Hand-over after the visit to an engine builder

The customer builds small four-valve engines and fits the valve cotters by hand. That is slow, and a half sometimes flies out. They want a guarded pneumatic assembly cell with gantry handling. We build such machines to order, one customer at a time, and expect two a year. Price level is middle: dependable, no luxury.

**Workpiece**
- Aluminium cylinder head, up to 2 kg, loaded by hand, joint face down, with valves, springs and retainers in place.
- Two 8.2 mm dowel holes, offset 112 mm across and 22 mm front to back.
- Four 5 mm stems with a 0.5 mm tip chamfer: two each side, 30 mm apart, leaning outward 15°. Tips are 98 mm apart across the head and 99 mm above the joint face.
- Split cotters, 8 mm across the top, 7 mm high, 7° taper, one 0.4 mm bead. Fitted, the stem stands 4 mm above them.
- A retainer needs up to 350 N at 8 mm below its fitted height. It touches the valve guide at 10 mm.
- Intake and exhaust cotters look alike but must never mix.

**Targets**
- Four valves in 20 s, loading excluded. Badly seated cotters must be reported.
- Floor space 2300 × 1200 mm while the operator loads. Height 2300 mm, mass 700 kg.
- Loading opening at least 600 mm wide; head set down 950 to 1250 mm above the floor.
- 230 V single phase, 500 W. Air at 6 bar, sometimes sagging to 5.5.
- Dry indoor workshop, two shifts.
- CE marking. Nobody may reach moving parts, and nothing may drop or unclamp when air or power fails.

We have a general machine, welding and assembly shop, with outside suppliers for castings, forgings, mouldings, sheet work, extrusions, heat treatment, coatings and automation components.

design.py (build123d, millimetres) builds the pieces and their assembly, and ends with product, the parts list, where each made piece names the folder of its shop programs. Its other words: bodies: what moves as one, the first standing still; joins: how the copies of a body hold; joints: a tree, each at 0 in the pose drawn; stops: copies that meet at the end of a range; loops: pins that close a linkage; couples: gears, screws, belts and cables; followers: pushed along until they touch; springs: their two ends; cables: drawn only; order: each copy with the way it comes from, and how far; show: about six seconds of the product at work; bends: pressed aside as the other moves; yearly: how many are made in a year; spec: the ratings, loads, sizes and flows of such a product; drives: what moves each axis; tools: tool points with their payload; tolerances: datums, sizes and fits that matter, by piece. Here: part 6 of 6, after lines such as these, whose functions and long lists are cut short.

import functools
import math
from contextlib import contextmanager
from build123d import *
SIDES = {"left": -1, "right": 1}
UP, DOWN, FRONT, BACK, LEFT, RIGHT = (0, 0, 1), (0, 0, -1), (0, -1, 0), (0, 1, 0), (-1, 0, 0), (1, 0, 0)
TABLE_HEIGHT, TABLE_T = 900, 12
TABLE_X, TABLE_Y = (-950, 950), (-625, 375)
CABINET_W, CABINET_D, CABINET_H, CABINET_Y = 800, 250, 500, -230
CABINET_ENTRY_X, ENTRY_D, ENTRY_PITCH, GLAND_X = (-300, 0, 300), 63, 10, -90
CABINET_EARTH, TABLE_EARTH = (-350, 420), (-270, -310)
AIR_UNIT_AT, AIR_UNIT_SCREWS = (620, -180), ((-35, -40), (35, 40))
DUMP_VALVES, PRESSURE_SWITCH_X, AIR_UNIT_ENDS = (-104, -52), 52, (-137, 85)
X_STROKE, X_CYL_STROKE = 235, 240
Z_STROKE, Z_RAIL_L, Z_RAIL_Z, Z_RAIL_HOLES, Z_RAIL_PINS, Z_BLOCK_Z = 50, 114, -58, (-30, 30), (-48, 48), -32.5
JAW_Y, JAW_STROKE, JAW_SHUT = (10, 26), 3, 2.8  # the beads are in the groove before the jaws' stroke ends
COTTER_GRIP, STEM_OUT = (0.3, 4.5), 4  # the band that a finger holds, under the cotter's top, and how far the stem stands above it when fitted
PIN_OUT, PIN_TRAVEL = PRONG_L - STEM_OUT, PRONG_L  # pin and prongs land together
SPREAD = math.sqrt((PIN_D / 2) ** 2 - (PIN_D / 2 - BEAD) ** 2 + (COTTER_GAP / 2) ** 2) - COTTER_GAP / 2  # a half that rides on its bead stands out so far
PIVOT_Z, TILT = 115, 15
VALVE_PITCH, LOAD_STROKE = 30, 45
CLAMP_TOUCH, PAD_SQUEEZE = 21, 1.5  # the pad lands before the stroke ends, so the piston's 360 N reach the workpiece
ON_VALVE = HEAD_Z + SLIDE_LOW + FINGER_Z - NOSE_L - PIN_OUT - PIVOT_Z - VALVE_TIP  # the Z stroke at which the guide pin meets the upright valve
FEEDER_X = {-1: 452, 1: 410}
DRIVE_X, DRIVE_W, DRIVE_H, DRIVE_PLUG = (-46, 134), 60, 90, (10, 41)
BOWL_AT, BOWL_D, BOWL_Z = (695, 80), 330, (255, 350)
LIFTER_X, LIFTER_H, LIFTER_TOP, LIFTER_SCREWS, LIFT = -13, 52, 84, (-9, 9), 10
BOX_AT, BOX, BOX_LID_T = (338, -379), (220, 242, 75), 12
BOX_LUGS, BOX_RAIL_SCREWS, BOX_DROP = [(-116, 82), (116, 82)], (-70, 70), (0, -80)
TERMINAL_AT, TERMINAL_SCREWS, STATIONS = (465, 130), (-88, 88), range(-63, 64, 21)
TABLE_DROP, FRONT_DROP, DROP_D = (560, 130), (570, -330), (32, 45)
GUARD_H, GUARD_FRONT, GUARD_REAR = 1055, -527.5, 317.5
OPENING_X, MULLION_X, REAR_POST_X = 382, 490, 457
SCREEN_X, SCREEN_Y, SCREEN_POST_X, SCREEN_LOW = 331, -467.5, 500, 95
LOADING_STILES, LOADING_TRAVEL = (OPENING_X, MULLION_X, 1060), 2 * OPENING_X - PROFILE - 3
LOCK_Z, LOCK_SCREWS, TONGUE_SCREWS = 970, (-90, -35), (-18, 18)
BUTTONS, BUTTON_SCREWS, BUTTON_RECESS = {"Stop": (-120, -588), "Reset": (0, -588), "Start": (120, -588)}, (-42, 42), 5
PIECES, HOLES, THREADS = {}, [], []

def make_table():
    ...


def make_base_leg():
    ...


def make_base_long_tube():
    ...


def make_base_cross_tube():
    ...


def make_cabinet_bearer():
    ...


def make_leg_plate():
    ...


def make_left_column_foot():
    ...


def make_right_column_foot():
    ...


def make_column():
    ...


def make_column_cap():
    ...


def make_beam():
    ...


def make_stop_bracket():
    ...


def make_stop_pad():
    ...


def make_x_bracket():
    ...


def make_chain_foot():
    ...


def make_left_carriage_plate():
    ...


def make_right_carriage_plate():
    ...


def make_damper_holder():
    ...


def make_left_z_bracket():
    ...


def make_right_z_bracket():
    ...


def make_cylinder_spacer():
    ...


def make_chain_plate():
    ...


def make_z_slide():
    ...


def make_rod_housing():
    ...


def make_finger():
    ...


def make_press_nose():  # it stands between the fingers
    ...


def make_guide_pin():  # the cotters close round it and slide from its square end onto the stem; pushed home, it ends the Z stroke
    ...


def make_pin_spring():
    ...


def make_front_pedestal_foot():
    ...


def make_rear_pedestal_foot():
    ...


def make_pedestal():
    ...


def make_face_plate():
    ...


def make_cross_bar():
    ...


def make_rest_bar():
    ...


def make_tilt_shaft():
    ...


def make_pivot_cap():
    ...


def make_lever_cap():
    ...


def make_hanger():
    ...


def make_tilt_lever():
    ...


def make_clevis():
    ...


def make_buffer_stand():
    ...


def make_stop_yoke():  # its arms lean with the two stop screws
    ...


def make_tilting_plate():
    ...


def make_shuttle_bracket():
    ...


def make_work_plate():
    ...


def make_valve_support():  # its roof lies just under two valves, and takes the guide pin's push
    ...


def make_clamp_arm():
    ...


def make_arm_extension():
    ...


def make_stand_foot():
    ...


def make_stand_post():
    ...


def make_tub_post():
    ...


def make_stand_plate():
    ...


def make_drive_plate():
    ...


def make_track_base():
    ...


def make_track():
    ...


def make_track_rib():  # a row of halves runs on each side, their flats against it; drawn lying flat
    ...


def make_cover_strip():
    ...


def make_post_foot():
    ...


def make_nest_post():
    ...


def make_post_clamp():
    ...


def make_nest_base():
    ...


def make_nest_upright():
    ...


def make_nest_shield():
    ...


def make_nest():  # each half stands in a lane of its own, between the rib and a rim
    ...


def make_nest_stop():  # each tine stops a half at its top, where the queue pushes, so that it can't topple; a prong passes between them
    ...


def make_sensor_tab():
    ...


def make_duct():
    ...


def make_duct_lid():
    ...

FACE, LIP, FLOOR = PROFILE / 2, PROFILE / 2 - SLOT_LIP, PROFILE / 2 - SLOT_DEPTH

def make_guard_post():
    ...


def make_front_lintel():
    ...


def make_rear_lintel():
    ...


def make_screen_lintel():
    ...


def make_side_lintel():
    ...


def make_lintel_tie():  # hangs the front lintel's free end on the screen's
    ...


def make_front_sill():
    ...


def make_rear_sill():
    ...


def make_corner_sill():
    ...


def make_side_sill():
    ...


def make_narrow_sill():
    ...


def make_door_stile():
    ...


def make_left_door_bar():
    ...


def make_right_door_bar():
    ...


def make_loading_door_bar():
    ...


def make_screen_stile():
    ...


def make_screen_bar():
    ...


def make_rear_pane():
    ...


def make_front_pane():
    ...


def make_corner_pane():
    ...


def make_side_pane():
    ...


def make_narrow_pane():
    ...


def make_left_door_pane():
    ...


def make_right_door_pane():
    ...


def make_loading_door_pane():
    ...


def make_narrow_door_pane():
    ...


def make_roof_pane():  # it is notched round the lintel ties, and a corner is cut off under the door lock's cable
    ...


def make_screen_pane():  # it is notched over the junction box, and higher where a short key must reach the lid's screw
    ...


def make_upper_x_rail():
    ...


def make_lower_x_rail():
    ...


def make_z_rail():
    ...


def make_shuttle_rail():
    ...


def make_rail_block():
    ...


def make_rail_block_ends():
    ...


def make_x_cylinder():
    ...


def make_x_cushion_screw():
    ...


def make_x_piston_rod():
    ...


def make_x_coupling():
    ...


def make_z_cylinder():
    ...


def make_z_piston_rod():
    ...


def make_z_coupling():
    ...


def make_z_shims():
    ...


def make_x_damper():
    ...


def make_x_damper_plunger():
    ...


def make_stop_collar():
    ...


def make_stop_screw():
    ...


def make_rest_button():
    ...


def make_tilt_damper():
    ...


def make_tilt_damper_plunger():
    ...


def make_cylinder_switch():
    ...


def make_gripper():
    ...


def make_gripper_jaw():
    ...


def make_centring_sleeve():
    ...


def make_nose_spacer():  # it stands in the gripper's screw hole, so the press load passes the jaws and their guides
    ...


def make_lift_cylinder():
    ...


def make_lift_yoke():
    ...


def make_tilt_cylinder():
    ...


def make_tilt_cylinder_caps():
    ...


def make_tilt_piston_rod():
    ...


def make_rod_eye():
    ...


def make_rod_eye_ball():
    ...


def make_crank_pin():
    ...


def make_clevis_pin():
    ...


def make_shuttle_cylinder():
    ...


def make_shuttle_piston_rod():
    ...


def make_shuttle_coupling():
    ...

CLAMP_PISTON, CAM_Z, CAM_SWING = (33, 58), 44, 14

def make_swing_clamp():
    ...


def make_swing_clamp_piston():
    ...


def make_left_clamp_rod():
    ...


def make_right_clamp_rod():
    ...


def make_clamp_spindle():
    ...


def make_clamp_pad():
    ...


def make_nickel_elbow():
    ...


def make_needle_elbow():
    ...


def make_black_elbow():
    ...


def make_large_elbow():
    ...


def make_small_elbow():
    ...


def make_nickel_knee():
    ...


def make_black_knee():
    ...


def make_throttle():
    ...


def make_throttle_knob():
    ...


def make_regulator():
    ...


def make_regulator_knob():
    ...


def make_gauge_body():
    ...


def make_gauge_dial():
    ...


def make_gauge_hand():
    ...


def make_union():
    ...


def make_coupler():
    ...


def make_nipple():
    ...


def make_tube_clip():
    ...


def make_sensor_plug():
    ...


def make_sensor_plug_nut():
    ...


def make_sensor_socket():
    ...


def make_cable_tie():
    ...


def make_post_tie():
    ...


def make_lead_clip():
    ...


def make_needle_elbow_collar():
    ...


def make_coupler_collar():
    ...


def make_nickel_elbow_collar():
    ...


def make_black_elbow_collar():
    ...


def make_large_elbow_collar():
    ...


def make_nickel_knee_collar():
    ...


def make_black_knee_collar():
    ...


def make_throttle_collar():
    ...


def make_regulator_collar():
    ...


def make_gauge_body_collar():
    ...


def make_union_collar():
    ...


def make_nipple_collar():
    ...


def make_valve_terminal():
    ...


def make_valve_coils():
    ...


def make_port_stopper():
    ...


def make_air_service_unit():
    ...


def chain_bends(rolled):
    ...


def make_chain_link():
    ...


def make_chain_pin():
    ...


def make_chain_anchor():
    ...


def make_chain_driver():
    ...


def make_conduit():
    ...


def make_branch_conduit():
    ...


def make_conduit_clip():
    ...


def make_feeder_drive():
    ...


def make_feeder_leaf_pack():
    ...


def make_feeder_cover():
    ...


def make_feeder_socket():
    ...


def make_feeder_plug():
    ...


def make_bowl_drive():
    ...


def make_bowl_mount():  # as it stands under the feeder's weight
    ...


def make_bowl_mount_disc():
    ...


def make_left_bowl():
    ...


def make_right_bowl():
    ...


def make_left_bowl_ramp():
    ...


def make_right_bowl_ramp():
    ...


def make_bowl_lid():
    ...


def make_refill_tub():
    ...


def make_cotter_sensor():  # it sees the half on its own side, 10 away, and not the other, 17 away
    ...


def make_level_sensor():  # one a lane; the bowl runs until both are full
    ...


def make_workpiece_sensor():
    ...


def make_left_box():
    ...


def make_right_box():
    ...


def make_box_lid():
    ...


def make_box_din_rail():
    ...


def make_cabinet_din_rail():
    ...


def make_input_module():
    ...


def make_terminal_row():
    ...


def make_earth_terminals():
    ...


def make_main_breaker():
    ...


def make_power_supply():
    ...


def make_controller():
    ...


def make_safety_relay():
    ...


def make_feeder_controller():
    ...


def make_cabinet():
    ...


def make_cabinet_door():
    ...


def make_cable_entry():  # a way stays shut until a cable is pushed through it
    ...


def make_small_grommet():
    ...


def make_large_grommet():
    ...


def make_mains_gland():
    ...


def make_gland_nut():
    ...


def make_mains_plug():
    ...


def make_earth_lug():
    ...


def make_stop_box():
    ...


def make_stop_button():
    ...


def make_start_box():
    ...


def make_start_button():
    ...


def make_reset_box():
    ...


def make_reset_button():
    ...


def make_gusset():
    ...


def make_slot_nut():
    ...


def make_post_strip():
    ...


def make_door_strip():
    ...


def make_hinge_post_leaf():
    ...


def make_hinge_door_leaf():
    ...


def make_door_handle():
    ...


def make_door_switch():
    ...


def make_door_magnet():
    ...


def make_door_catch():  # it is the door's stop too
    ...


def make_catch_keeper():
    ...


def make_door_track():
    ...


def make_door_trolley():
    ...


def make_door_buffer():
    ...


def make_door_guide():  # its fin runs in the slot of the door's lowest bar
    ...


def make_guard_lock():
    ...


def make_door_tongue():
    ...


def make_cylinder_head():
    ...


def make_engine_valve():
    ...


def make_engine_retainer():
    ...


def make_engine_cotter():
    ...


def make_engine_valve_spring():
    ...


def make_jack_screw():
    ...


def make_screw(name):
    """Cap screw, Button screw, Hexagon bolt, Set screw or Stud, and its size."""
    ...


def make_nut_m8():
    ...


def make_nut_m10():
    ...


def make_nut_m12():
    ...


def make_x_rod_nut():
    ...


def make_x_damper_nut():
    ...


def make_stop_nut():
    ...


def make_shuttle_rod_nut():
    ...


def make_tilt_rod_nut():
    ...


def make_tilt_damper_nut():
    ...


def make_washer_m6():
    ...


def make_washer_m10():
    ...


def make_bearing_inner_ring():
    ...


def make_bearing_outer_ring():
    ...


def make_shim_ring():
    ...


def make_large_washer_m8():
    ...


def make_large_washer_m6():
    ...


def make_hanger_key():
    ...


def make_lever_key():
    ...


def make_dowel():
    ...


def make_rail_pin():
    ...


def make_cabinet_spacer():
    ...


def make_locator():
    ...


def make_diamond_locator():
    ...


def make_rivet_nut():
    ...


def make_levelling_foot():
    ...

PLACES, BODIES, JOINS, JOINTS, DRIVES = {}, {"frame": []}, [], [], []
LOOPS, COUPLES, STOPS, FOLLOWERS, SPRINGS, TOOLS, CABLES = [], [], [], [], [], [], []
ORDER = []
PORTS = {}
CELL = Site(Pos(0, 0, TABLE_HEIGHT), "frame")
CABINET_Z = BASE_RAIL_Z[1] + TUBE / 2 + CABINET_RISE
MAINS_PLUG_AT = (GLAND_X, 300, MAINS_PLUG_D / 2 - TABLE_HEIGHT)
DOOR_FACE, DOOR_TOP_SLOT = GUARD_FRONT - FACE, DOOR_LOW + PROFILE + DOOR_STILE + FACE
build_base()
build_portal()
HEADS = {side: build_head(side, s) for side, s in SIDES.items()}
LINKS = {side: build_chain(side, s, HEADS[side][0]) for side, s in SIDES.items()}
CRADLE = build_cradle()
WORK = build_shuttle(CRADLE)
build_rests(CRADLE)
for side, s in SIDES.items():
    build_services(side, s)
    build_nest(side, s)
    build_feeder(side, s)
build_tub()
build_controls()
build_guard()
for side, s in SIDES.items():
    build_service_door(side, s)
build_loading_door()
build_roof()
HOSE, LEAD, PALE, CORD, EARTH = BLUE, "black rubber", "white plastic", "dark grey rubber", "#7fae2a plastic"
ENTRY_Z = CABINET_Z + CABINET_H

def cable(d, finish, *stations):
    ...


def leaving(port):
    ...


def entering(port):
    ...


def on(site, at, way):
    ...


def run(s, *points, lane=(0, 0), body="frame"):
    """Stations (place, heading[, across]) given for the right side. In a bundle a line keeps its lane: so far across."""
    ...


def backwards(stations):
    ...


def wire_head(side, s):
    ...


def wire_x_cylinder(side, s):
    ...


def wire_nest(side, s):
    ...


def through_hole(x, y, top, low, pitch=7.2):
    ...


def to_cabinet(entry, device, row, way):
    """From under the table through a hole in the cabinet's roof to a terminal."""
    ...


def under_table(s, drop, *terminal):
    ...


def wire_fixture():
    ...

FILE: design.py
def wire_supplies(side, s):
    n = s > 0
    x, y = TERMINAL_AT
    unit = CELL.at(Pos(*AIR_UNIT_AT, -TABLE_T - 68))
    outlet = [on(unit, (DUMP_VALVES[0], 25, 0), BACK)] if n else [on(unit, (AIR_UNIT_ENDS[0], 0, 0), LEFT), on(unit, (-240, 30, -30), (-1, 0.4, 0))]
    cable(8, HOSE, *outlet, *run(s, ((TABLE_DROP[0] - 10, y - 70, -100), BACK)), *backwards(through_hole(s * TABLE_DROP[0], y, -24, -60, 7)), *run(s, ((x + 45, y, 13), LEFT)))
    cable(6, CORD, *run(s, ((x - 54, y + 75, 14), BACK), ((x - 54, y + 92, 14), BACK), ((x - 30, y + 116, 12), RIGHT), ((TABLE_DROP[0], y + 42, 36), FRONT)), *under_table(s, TABLE_DROP, 1 + s, "Controller-1", 1, 8 + n))

    controller, plug = f"Feeder controller-{1 + n}", FEEDER_X[s] + DRIVE_PLUG[0]
    cable(6, CORD, leaving(PORTS[f"feeder {side}"]), *run(s, ((plug + 4, -160, 90), DOWN), ((plug + 65, -110, 6), (0.4, 1, 0)), ((TABLE_DROP[0], y - 42, 36), BACK)),
          *under_table(s, TABLE_DROP, 1 + s, controller, 1, 0))
    cable(6, CORD, *run(s, ((BOWL_AT[0] - 110, BOWL_AT[1], 140), LEFT), ((TABLE_DROP[0] - 18, y - 25, 100), (0, 0.5, -1))), *under_table(s, TABLE_DROP, 1 + s, controller, 1, 2))

    for k, rise in enumerate(([((512, -48, 305), UP), ((455, -100, 328), (-0.6, -1, 0))], [((485, -150, 292), LEFT)])):
        cable(3.5, LEAD, leaving(PORTS[f"level {side} {k}"]),
              *run(s, *rise, ((plug - 28, -165 - 4 * k, 255), DOWN), ((plug - 50, -170 - 4 * k, 140), (-1, 0, -0.8)), ((362, -180 - 4 * k, 55), DOWN), ((420, -235 - 4 * k, 3), RIGHT),
                   ((FRONT_DROP[0] - 30, FRONT_DROP[1] + 30 - 6 * k, 26), (1, -1, 0))), *under_table(s, FRONT_DROP, 1 + s, "Controller-1", 0, 5 + n + 5 * k))

    drop = (BOX_AT[0] + BOX_DROP[0], BOX_AT[1] + BOX_DROP[1])
    module, row = PORTS[f"Input module-{1 + n}"][not n], PORTS[f"Terminal row-{1 + n}"][not n]
    for terminal, source in ((module[5], ("Controller-1", 0, 8 + n)), (row[0], ("Power supply-1", 1, 2 + n))):
        cable(4, CORD, leaving(terminal), on(terminal, (0, -s * 17, 17), (0, -s, 0)), *under_table(s, drop, 1, *source))
    cable(2.5, LEAD, leaving(row[2]), on(module[7], (11, s * 7, 14), (-1, -s * 0.7, 0)), entering(module[7]))


def wire_guard():
    edge, slot = TABLE_X[1] + 4, GUARD_H + FACE

    def down_the_corner(s, y, way):
        inward = math.copysign(30, CABINET_Y - y)
        return run(s, ((edge, y, GUARD_H - 150), DOWN), ((edge, y, -40), DOWN), ((edge - 100, y + inward, -120), (-1, inward / 75, 0))) + to_cabinet(1 + s, "Safety relay-1", 1, way)

    cable(5, CORD, leaving(PORTS["door left"]), *run(-1, ((edge - 40, DOOR_FACE - 4, slot), RIGHT), ((edge, DOOR_FACE, GUARD_H - 20), (0, 0.2, -1))), *down_the_corner(-1, GUARD_FRONT, 2))
    cable(5, CORD, *run(-1, ((OPENING_X, DOOR_FACE - 20, LOCK_Z + 30), UP), ((OPENING_X + 80, DOOR_FACE, slot + FACE + 12), (1, 0.3, 0)), ((edge - 30, GUARD_FRONT + 8, slot + FACE + 14), RIGHT),
                        ((edge + 6, GUARD_FRONT + 8, slot), DOWN)), *down_the_corner(-1, GUARD_FRONT + 8, 0))
    cable(5, CORD, leaving(PORTS["door right"]), *run(1, ((edge, SCREEN_Y, GUARD_H - 20), DOWN)), *down_the_corner(1, SCREEN_Y - 8, 3))


def wire_cabinet():
    def link(d, first, second, finish=CORD):
        a, b = (PORTS[device][row][way] for device, row, way in (first, second))
        (xa, ya, za), (xb, yb, zb) = a.point(), b.point()
        cable(d, finish, leaving(a), *run(1, (((xa + xb) / 2, min(ya, yb) - 40 - abs(xb - xa) / 8, (za + zb) / 2 - TABLE_HEIGHT), (xb - xa, 0, zb - za))), entering(b))

    unit = CELL.at(Pos(*AIR_UNIT_AT, -TABLE_T - 68))
    floor = 5 - TABLE_HEIGHT
    cable(8, HOSE, *run(1, ((760, TABLE_Y[1], floor), FRONT), ((760, 120, floor + 150), UP), ((760, -110, -110), (0, -1, 0.5))), on(unit, (85, 0, 0), LEFT))
    breaker, (lower, upper) = PORTS["Main breaker-1"][1][0], PORTS["Earth terminals-1"]
    gland = run(1, *[((GLAND_X, CABINET_Y, ENTRY_Z + z), DOWN) for z in (28, -10)])
    cable(8, LEAD, *run(1, (MAINS_PLUG_AT, FRONT), ((GLAND_X, 0, floor + 250), UP), ((GLAND_X, -150, -110), FRONT)), *gland, on(breaker, (0, 36, 48), FRONT), entering(breaker))
    cable(3.5, EARTH, gland[1], *run(1, ((-200, CABINET_Y + 40, ENTRY_Z - 70), LEFT)), entering(upper[3]))
    cable(3.5, EARTH, leaving(PORTS["earth cabinet"]), on(upper[0], (-10, 36, 24), FRONT), entering(upper[0]))
    cable(3.5, EARTH, leaving(PORTS["earth door"]), *run(1, ((CABINET_EARTH[0], CABINET_Y - 60, CABINET_Z + 220), BACK)), entering(lower[0]))
    cable(3.5, EARTH, leaving(PORTS["earth table"]), *to_cabinet(0, "Earth terminals-1", 1, 1))
    for k, load in enumerate((("Feeder controller-1", 0, 1), ("Power supply-1", 0, 1), ("Feeder controller-2", 0, 0))):
        link(3.5, ("Earth terminals-1", 0, 3 - k), load, EARTH)
    for x, way in zip(DUMP_VALVES, (4, 6)):
        cable(5, CORD, on(unit, (x, -25, 15), FRONT), on(unit, (x - 58, -60, -10), (-1, 0, -0.3)), *to_cabinet(2, "Safety relay-1", 1, way))
    cable(4, LEAD, on(unit, (PRESSURE_SWITCH_X, -25, 15), FRONT), on(unit, (-40, -80, 0), (-1, 0, -0.1)), *to_cabinet(2, "Controller-1", 1, 10))
    for name, terminal in (("Stop", ("Safety relay-1", 1, 5)), ("Reset", ("Safety relay-1", 1, 1)), ("Start", ("Controller-1", 0, 7))):
        cable(5, CORD, *through_hole(*BUTTONS[name], BUTTON_RECESS, -60), *to_cabinet(1, *terminal))
    link(6, ("Main breaker-1", 0, 1), ("Power supply-1", 0, 0))
    link(6, ("Main breaker-1", 0, 0), ("Safety relay-1", 0, 3))
    link(6, ("Safety relay-1", 0, 0), ("Feeder controller-1", 0, 0))
    link(6, ("Safety relay-1", 0, 1), ("Feeder controller-2", 0, 3))
    link(4, ("Power supply-1", 0, 3), ("Controller-1", 0, 0))
    link(4, ("Power supply-1", 0, 2), ("Safety relay-1", 0, 6))
    link(4, ("Safety relay-1", 0, 5), ("Controller-1", 0, 1))
    link(4, ("Safety relay-1", 0, 4), ("Controller-1", 0, 4))
    link(4, ("Controller-1", 0, 2), ("Feeder controller-1", 0, 2))
    link(4, ("Controller-1", 0, 3), ("Feeder controller-2", 0, 1))


wire_cabinet()
wire_guard()
for side, s in SIDES.items():
    wire_supplies(side, s)
    wire_head(side, s)
    wire_x_cylinder(side, s)
    wire_nest(side, s)
wire_fixture()


# ================================================================ the cell at work
def move(seconds, joints, **more):
    return {"move": joints, "seconds": seconds, **more}


def traverse(side, steps):
    moves = []
    for rolled in steps:
        bends = {f"chain {side} {k + 1}": round(now - parked, 2) for k, (now, parked) in enumerate(zip(chain_bends(rolled), chain_bends(0))) if k + 1 not in (2, 11)}
        moves.append(move(0.15, {f"x {side}": X_STROKE * rolled / 4, **bends}, steady=True))
    return moves


def fit_cotters(side, valve):
    """The cotters slide from the pin onto the stem while the prongs press the retainer. It rises round them while the fingers ride up off their cones."""
    z, jaw, lift, pin, retainer = f"z {side}", f"jaw {side} 1", f"lift {side}", f"guide pin {side}", f"retainer {valve}"
    on_pin = JAW_SHUT - SPREAD

    def press(*depths):
        return [move(0.08, {z: ON_VALVE + depth, pin: depth, retainer: depth, jaw: on_pin}, steady=True) for depth in depths]

    return [move(0.35, {z: Z_STROKE, lift: LIFT}), move(0.1, {jaw: on_pin}), move(0.35, {z: 0, lift: 0}), *traverse(side, (1, 2, 3, 4)),
            *press(0, PIN_TRAVEL), move(0.05, {jaw: JAW_SHUT}), *press(PIN_TRAVEL - COTTER_GRIP[1], 0), move(0.1, {z: 0, jaw: 0}), *traverse(side, (3, 2, 1, 0))]


def clamps(*strokes):
    return [move(0.25, {f"{joint} {side}": value for side in SIDES for joint, value in (("clamp", stroke), ("swing", 90 * min(1, stroke / CAM_SWING)))}) for stroke in strokes]


SHOW = [move(0.5, {"loading door": LOADING_TRAVEL}), *clamps(CAM_SWING, CLAMP_TOUCH + PAD_SQUEEZE), *fit_cotters("right", 4),
        move(0.7, {"tilt": 2 * TILT, "shuttle": VALVE_PITCH}), *fit_cotters("left", 1),
        move(0.7, {"tilt": 0, "shuttle": -LOAD_STROKE}), *clamps(CAM_SWING, 0), move(0.5, {"loading door": 0})]


def copies(part):
    return [place * part for place in PLACES[part.label]]


if __name__ == "__main__":
    assembly = Compound(children=[
        *copies(make_base_leg()),  # Base leg
        *copies(make_leg_plate()),  # Leg plate
        *copies(make_base_long_tube()),  # Base long tube
        *copies(make_base_cross_tube()),  # Base cross tube
        *copies(make_cabinet_bearer()),  # Cabinet bearer
        *copies(make_nut_m12()),  # Nut M12
        *copies(make_levelling_foot()),  # Levelling foot
        *copies(make_table()),  # Table
        *copies(make_screw("Cap screw M12x25")),  # Cap screw M12x25
        *copies(make_earth_lug()),  # Earth lug
        *copies(make_screw("Button screw M6x10")),  # Button screw M6x10
        *copies(make_small_grommet()),  # Small grommet
        *copies(make_large_grommet()),  # Large grommet
        *copies(make_left_column_foot()),  # Left column foot
        *copies(make_column()),  # Column
        *copies(make_column_cap()),  # Column cap
        *copies(make_right_column_foot()),  # Right column foot
        *copies(make_washer_m10()),  # Washer M10
        *copies(make_screw("Hexagon bolt M10x30")),  # Hexagon bolt M10x30
        *copies(make_dowel()),  # Dowel
        *copies(make_beam()),  # Beam
        *copies(make_screw("Cap screw M8x20")),  # Cap screw M8x20
        *copies(make_rail_pin()),  # Rail pin
        *copies(make_upper_x_rail()),  # Upper X rail
        *copies(make_screw("Cap screw M4x20")),  # Cap screw M4x20
        *copies(make_lower_x_rail()),  # Lower X rail
        *copies(make_stop_bracket()),  # Stop bracket
        *copies(make_screw("Cap screw M10x35")),  # Cap screw M10x35
        *copies(make_stop_pad()),  # Stop pad
        *copies(make_screw("Cap screw M5x20")),  # Cap screw M5x20
        *copies(make_left_carriage_plate()),  # Left carriage plate
        *copies(make_rail_block()),  # Rail block
        *copies(make_rail_block_ends()),  # Rail block ends
        *copies(make_screw("Cap screw M4x12")),  # Cap screw M4x12
        *copies(make_damper_holder()),  # Damper holder
        *copies(make_screw("Cap screw M6x25")),  # Cap screw M6x25
        *copies(make_x_damper()),  # X damper
        *copies(make_x_damper_plunger()),  # X damper plunger
        *copies(make_x_damper_nut()),  # X damper nut
        *copies(make_stop_collar()),  # Stop collar
        *copies(make_z_rail()),  # Z rail
        *copies(make_left_z_bracket()),  # Left Z bracket
        *copies(make_cylinder_spacer()),  # Cylinder spacer
        *copies(make_z_cylinder()),  # Z cylinder
        *copies(make_z_piston_rod()),  # Z piston rod
        *copies(make_screw("Cap screw M6x35")),  # Cap screw M6x35
        *copies(make_z_coupling()),  # Z coupling
        *copies(make_z_shims()),  # Z shims
        *copies(make_z_slide()),  # Z slide
        *copies(make_centring_sleeve()),  # Centring sleeve
        *copies(make_gripper()),  # Gripper
        *copies(make_gripper_jaw()),  # Gripper jaw
        *copies(make_nose_spacer()),  # Nose spacer
        *copies(make_press_nose()),  # Press nose
        *copies(make_guide_pin()),  # Guide pin
        *copies(make_pin_spring()),  # Pin spring
        *copies(make_screw("Set screw M8x6")),  # Set screw M8x6
        *copies(make_screw("Cap screw M4x55")),  # Cap screw M4x55
        *copies(make_finger()),  # Finger
        *copies(make_screw("Cap screw M4x25")),  # Cap screw M4x25
        *copies(make_nipple()),  # Nipple
        *copies(make_nipple_collar()),  # Nipple collar
        *copies(make_rod_housing()),  # Rod housing
        *copies(make_screw("Cap screw M5x25")),  # Cap screw M5x25
        *copies(make_screw("Set screw M3x8")),  # Set screw M3x8
        *copies(make_cylinder_switch()),  # Cylinder switch
        *copies(make_chain_plate()),  # Chain plate
        *copies(make_screw("Button screw M6x20")),  # Button screw M6x20
        *copies(make_x_coupling()),  # X coupling
        *copies(make_nickel_elbow()),  # Nickel elbow
        *copies(make_nickel_elbow_collar()),  # Nickel elbow collar
        *copies(make_throttle()),  # Throttle
        *copies(make_throttle_collar()),  # Throttle collar
        *copies(make_throttle_knob()),  # Throttle knob
        *copies(make_tube_clip()),  # Tube clip
        *copies(make_screw("Cap screw M3x10")),  # Cap screw M3x10
        *copies(make_union()),  # Union
        *copies(make_union_collar()),  # Union collar
        *copies(make_gauge_body()),  # Gauge body
        *copies(make_gauge_body_collar()),  # Gauge body collar
        *copies(make_gauge_dial()),  # Gauge dial
        *copies(make_gauge_hand()),  # Gauge hand
        *copies(make_regulator()),  # Regulator
        *copies(make_regulator_collar()),  # Regulator collar
        *copies(make_regulator_knob()),  # Regulator knob
        *copies(make_black_knee()),  # Black knee
        *copies(make_black_knee_collar()),  # Black knee collar
        *copies(make_coupler()),  # Coupler
        *copies(make_coupler_collar()),  # Coupler collar
        *copies(make_nickel_knee()),  # Nickel knee
        *copies(make_nickel_knee_collar()),  # Nickel knee collar
        *copies(make_sensor_plug()),  # Sensor plug
        *copies(make_sensor_plug_nut()),  # Sensor plug nut
        *copies(make_sensor_socket()),  # Sensor socket
        *copies(make_cable_tie()),  # Cable tie
        *copies(make_x_bracket()),  # X bracket
        *copies(make_x_cylinder()),  # X cylinder
        *copies(make_x_piston_rod()),  # X piston rod
        *copies(make_x_cushion_screw()),  # X cushion screw
        *copies(make_x_rod_nut()),  # X rod nut
        *copies(make_black_elbow()),  # Black elbow
        *copies(make_black_elbow_collar()),  # Black elbow collar
        *copies(make_right_carriage_plate()),  # Right carriage plate
        *copies(make_right_z_bracket()),  # Right Z bracket
        *copies(make_chain_foot()),  # Chain foot
        *copies(make_chain_anchor()),  # Chain anchor
        *copies(make_chain_link()),  # Chain link
        *copies(make_chain_driver()),  # Chain driver
        *copies(make_chain_pin()),  # Chain pin
        *copies(make_screw("Button screw M4x12")),  # Button screw M4x12
        *copies(make_screw("Button screw M4x20")),  # Button screw M4x20
        *copies(make_stop_yoke()),  # Stop yoke
        *copies(make_screw("Cap screw M8x25")),  # Cap screw M8x25
        *copies(make_stop_nut()),  # Stop nut
        *copies(make_stop_screw()),  # Stop screw
        *copies(make_front_pedestal_foot()),  # Front pedestal foot
        *copies(make_pedestal()),  # Pedestal
        *copies(make_tilt_shaft()),  # Tilt shaft
        *copies(make_hanger_key()),  # Hanger key
        *copies(make_hanger()),  # Hanger
        *copies(make_screw("Set screw M6x10")),  # Set screw M6x10
        *copies(make_rear_pedestal_foot()),  # Rear pedestal foot
        *copies(make_bearing_outer_ring()),  # Bearing outer ring
        *copies(make_bearing_inner_ring()),  # Bearing inner ring
        *copies(make_screw("Cap screw M8x30")),  # Cap screw M8x30
        *copies(make_shim_ring()),  # Shim ring
        *copies(make_lever_key()),  # Lever key
        *copies(make_tilt_lever()),  # Tilt lever
        *copies(make_clevis()),  # Clevis
        *copies(make_tilt_cylinder()),  # Tilt cylinder
        *copies(make_tilt_piston_rod()),  # Tilt piston rod
        *copies(make_tilt_cylinder_caps()),  # Tilt cylinder caps
        *copies(make_tilt_rod_nut()),  # Tilt rod nut
        *copies(make_rod_eye()),  # Rod eye
        *copies(make_rod_eye_ball()),  # Rod eye ball
        *copies(make_large_elbow()),  # Large elbow

        *copies(make_large_elbow_collar()),  # Large elbow collar
        *copies(make_crank_pin()),  # Crank pin
        *copies(make_lever_cap()),  # Lever cap
        *copies(make_screw("Cap screw M6x16")),  # Cap screw M6x16
        *copies(make_clevis_pin()),  # Clevis pin
        *copies(make_buffer_stand()),  # Buffer stand
        *copies(make_tilt_damper()),  # Tilt damper
        *copies(make_tilt_damper_plunger()),  # Tilt damper plunger
        *copies(make_tilt_damper_nut()),  # Tilt damper nut
        *copies(make_tilting_plate()),  # Tilting plate
        *copies(make_rest_button()),  # Rest button
        *copies(make_shuttle_rail()),  # Shuttle rail
        *copies(make_work_plate()),  # Work plate
        *copies(make_shuttle_coupling()),  # Shuttle coupling
        *copies(make_locator()),  # Locator
        *copies(make_diamond_locator()),  # Diamond locator
        *copies(make_screw("Cap screw M5x12")),  # Cap screw M5x12
        *copies(make_screw("Cap screw M5x16")),  # Cap screw M5x16
        *copies(make_shuttle_bracket()),  # Shuttle bracket
        *copies(make_shuttle_cylinder()),  # Shuttle cylinder
        *copies(make_shuttle_piston_rod()),  # Shuttle piston rod
        *copies(make_shuttle_rod_nut()),  # Shuttle rod nut
        *copies(make_needle_elbow()),  # Needle elbow
        *copies(make_needle_elbow_collar()),  # Needle elbow collar
        *copies(make_valve_support()),  # Valve support
        *copies(make_workpiece_sensor()),  # Workpiece sensor
        *copies(make_lead_clip()),  # Lead clip
        *copies(make_swing_clamp()),  # Swing clamp
        *copies(make_swing_clamp_piston()),  # Swing clamp piston
        *copies(make_left_clamp_rod()),  # Left clamp rod
        *copies(make_screw("Cap screw M5x35")),  # Cap screw M5x35
        *copies(make_clamp_arm()),  # Clamp arm
        *copies(make_arm_extension()),  # Arm extension
        *copies(make_clamp_spindle()),  # Clamp spindle
        *copies(make_clamp_pad()),  # Clamp pad
        *copies(make_nut_m10()),  # Nut M10
        *copies(make_large_washer_m6()),  # Large washer M6
        *copies(make_screw("Button screw M6x12")),  # Button screw M6x12
        *copies(make_right_clamp_rod()),  # Right clamp rod
        *copies(make_cylinder_head()),  # Cylinder head
        *copies(make_engine_valve()),  # Engine valve
        *copies(make_engine_cotter()),  # Engine cotter
        *copies(make_engine_retainer()),  # Engine retainer
        *copies(make_engine_valve_spring()),  # Engine valve spring
        *copies(make_face_plate()),  # Face plate
        *copies(make_cross_bar()),  # Cross bar
        *copies(make_rest_bar()),  # Rest bar
        *copies(make_pivot_cap()),  # Pivot cap
        *copies(make_screw("Cap screw M6x30")),  # Cap screw M6x30
        *copies(make_conduit()),  # Conduit
        *copies(make_conduit_clip()),  # Conduit clip
        *copies(make_valve_terminal()),  # Valve terminal
        *copies(make_valve_coils()),  # Valve coils
        *copies(make_port_stopper()),  # Port stopper
        *copies(make_duct()),  # Duct
        *copies(make_screw("Button screw M5x10")),  # Button screw M5x10
        *copies(make_duct_lid()),  # Duct lid
        *copies(make_branch_conduit()),  # Branch conduit
        *copies(make_left_box()),  # Left box
        *copies(make_box_din_rail()),  # Box DIN rail
        *copies(make_input_module()),  # Input module
        *copies(make_terminal_row()),  # Terminal row
        *copies(make_box_lid()),  # Box lid
        *copies(make_screw("Cap screw M4x16")),  # Cap screw M4x16
        *copies(make_post_foot()),  # Post foot
        *copies(make_washer_m6()),  # Washer M6
        *copies(make_screw("Cap screw M6x40")),  # Cap screw M6x40
        *copies(make_nest_post()),  # Nest post
        *copies(make_nest_base()),  # Nest base
        *copies(make_lift_cylinder()),  # Lift cylinder
        *copies(make_lift_yoke()),  # Lift yoke
        *copies(make_small_elbow()),  # Small elbow
        *copies(make_nest()),  # Nest
        *copies(make_nest_stop()),  # Nest stop
        *copies(make_screw("Cap screw M4x30")),  # Cap screw M4x30
        *copies(make_sensor_tab()),  # Sensor tab
        *copies(make_cotter_sensor()),  # Cotter sensor
        *copies(make_nest_upright()),  # Nest upright
        *copies(make_nest_shield()),  # Nest shield
        *copies(make_post_clamp()),  # Post clamp
        *copies(make_post_tie()),  # Post tie
        *copies(make_stand_foot()),  # Stand foot
        *copies(make_stand_post()),  # Stand post
        *copies(make_stand_plate()),  # Stand plate
        *copies(make_screw("Stud M8x45")),  # Stud M8x45
        *copies(make_nut_m8()),  # Nut M8
        *copies(make_drive_plate()),  # Drive plate
        *copies(make_jack_screw()),  # Jack screw
        *copies(make_feeder_drive()),  # Feeder drive
        *copies(make_feeder_leaf_pack()),  # Feeder leaf pack
        *copies(make_feeder_cover()),  # Feeder cover
        *copies(make_feeder_socket()),  # Feeder socket
        *copies(make_feeder_plug()),  # Feeder plug
        *copies(make_track()),  # Track
        *copies(make_track_rib()),  # Track rib
        *copies(make_screw("Cap screw M3x25")),  # Cap screw M3x25
        *copies(make_track_base()),  # Track base
        *copies(make_cover_strip()),  # Cover strip
        *copies(make_screw("Cap screw M3x8")),  # Cap screw M3x8
        *copies(make_screw("Button screw M3x8")),  # Button screw M3x8
        *copies(make_level_sensor()),  # Level sensor
        *copies(make_bowl_drive()),  # Bowl drive
        *copies(make_left_bowl()),  # Left bowl
        *copies(make_left_bowl_ramp()),  # Left bowl ramp
        *copies(make_bowl_mount()),  # Bowl mount
        *copies(make_bowl_mount_disc()),  # Bowl mount disc
        *copies(make_bowl_lid()),  # Bowl lid
        *copies(make_screw("Cap screw M10x25")),  # Cap screw M10x25
        *copies(make_right_box()),  # Right box
        *copies(make_right_bowl()),  # Right bowl
        *copies(make_right_bowl_ramp()),  # Right bowl ramp
        *copies(make_tub_post()),  # Tub post
        *copies(make_refill_tub()),  # Refill tub
        *copies(make_large_washer_m8()),  # Large washer M8
        *copies(make_rivet_nut()),  # Rivet nut
        *copies(make_cabinet_spacer()),  # Cabinet spacer
        *copies(make_cabinet()),  # Cabinet
        *copies(make_cabinet_din_rail()),  # Cabinet DIN rail
        *copies(make_earth_terminals()),  # Earth terminals
        *copies(make_feeder_controller()),  # Feeder controller
        *copies(make_safety_relay()),  # Safety relay
        *copies(make_power_supply()),  # Power supply
        *copies(make_main_breaker()),  # Main breaker
        *copies(make_controller()),  # Controller
        *copies(make_cable_entry()),  # Cable entry
        *copies(make_mains_gland()),  # Mains gland
        *copies(make_gland_nut()),  # Gland nut
        *copies(make_cabinet_door()),  # Cabinet door
        *copies(make_mains_plug()),  # Mains plug
        *copies(make_air_service_unit()),  # Air service unit
        *copies(make_stop_box()),  # Stop box
        *copies(make_stop_button()),  # Stop button
        *copies(make_reset_box()),  # Reset box
        *copies(make_reset_button()),  # Reset button
        *copies(make_start_box()),  # Start box
        *copies(make_start_button()),  # Start button
        *copies(make_guard_post()),  # Guard post
        *copies(make_rear_sill()),  # Rear sill
        *copies(make_post_strip()),  # Post strip
        *copies(make_rear_pane()),  # Rear pane
        *copies(make_narrow_sill()),  # Narrow sill
        *copies(make_narrow_pane()),  # Narrow pane
        *copies(make_corner_sill()),  # Corner sill
        *copies(make_corner_pane()),  # Corner pane
        *copies(make_side_sill()),  # Side sill
        *copies(make_side_pane()),  # Side pane
        *copies(make_front_sill()),  # Front sill
        *copies(make_front_pane()),  # Front pane
        *copies(make_screw("Cap screw M8x40")),  # Cap screw M8x40
        *copies(make_slot_nut()),  # Slot nut
        *copies(make_gusset()),  # Gusset
        *copies(make_screw("Button screw M8x16")),  # Button screw M8x16
        *copies(make_screen_stile()),  # Screen stile
        *copies(make_screen_bar()),  # Screen bar
        *copies(make_screw("Button screw M10x50")),  # Button screw M10x50
        *copies(make_screen_pane()),  # Screen pane
        *copies(make_front_lintel()),  # Front lintel
        *copies(make_screen_lintel()),  # Screen lintel
        *copies(make_rear_lintel()),  # Rear lintel
        *copies(make_lintel_tie()),  # Lintel tie
        *copies(make_screw("Button screw M8x20")),  # Button screw M8x20
        *copies(make_side_lintel()),  # Side lintel
        *copies(make_left_door_bar()),  # Left door bar
        *copies(make_door_stile()),  # Door stile
        *copies(make_door_strip()),  # Door strip
        *copies(make_left_door_pane()),  # Left door pane
        *copies(make_hinge_post_leaf()),  # Hinge post leaf
        *copies(make_hinge_door_leaf()),  # Hinge door leaf
        *copies(make_catch_keeper()),  # Catch keeper
        *copies(make_screw("Button screw M8x12")),  # Button screw M8x12
        *copies(make_door_catch()),  # Door catch
        *copies(make_door_magnet()),  # Door magnet
        *copies(make_door_switch()),  # Door switch
        *copies(make_door_handle()),  # Door handle
        *copies(make_right_door_bar()),  # Right door bar
        *copies(make_right_door_pane()),  # Right door pane
        *copies(make_door_guide()),  # Door guide
        *copies(make_door_trolley()),  # Door trolley
        *copies(make_door_buffer()),  # Door buffer
        *copies(make_door_track()),  # Door track
        *copies(make_loading_door_bar()),  # Loading door bar
        *copies(make_narrow_door_pane()),  # Narrow door pane
        *copies(make_loading_door_pane()),  # Loading door pane
        *copies(make_guard_lock()),  # Guard lock
        *copies(make_door_tongue()),  # Door tongue
        *copies(make_roof_pane()),  # Roof pane
    ])

product = {
    "name": "Twin-gantry pneumatic assembly cell for valve cotters",
    "yearly": 2,
    "pieces": PIECES,
    "bodies": BODIES,
    "joins": JOINS,
    "joints": JOINTS,
    "stops": STOPS,
    "loops": LOOPS,
    "couples": COUPLES,
    "followers": FOLLOWERS,
    "springs": SPRINGS,
    "bends": [[f"Clamp pad-{k}", "Cylinder head-1"] for k in (1, 2)],
    "drives": DRIVES,
    "tools": TOOLS,
    "cables": CABLES,
    "order": ORDER,
    "show": SHOW,
    "tolerances": {"together": [["Table", f"{name} foot"] for name in ("Left column", "Right column", "Front pedestal", "Rear pedestal")]},
    "spec": {
        "grams": 560000,
        "volts": 230,
        "watts": 500,
        "flows": [{"of": "air", "bar": 6, "in": PORTS[f"regulator {side}"].point((0, 0, -6)), "out": PORTS[f"union {side}"].point((0, 0, -3)), "bore": 2.5} for side in SIDES],
    },
}
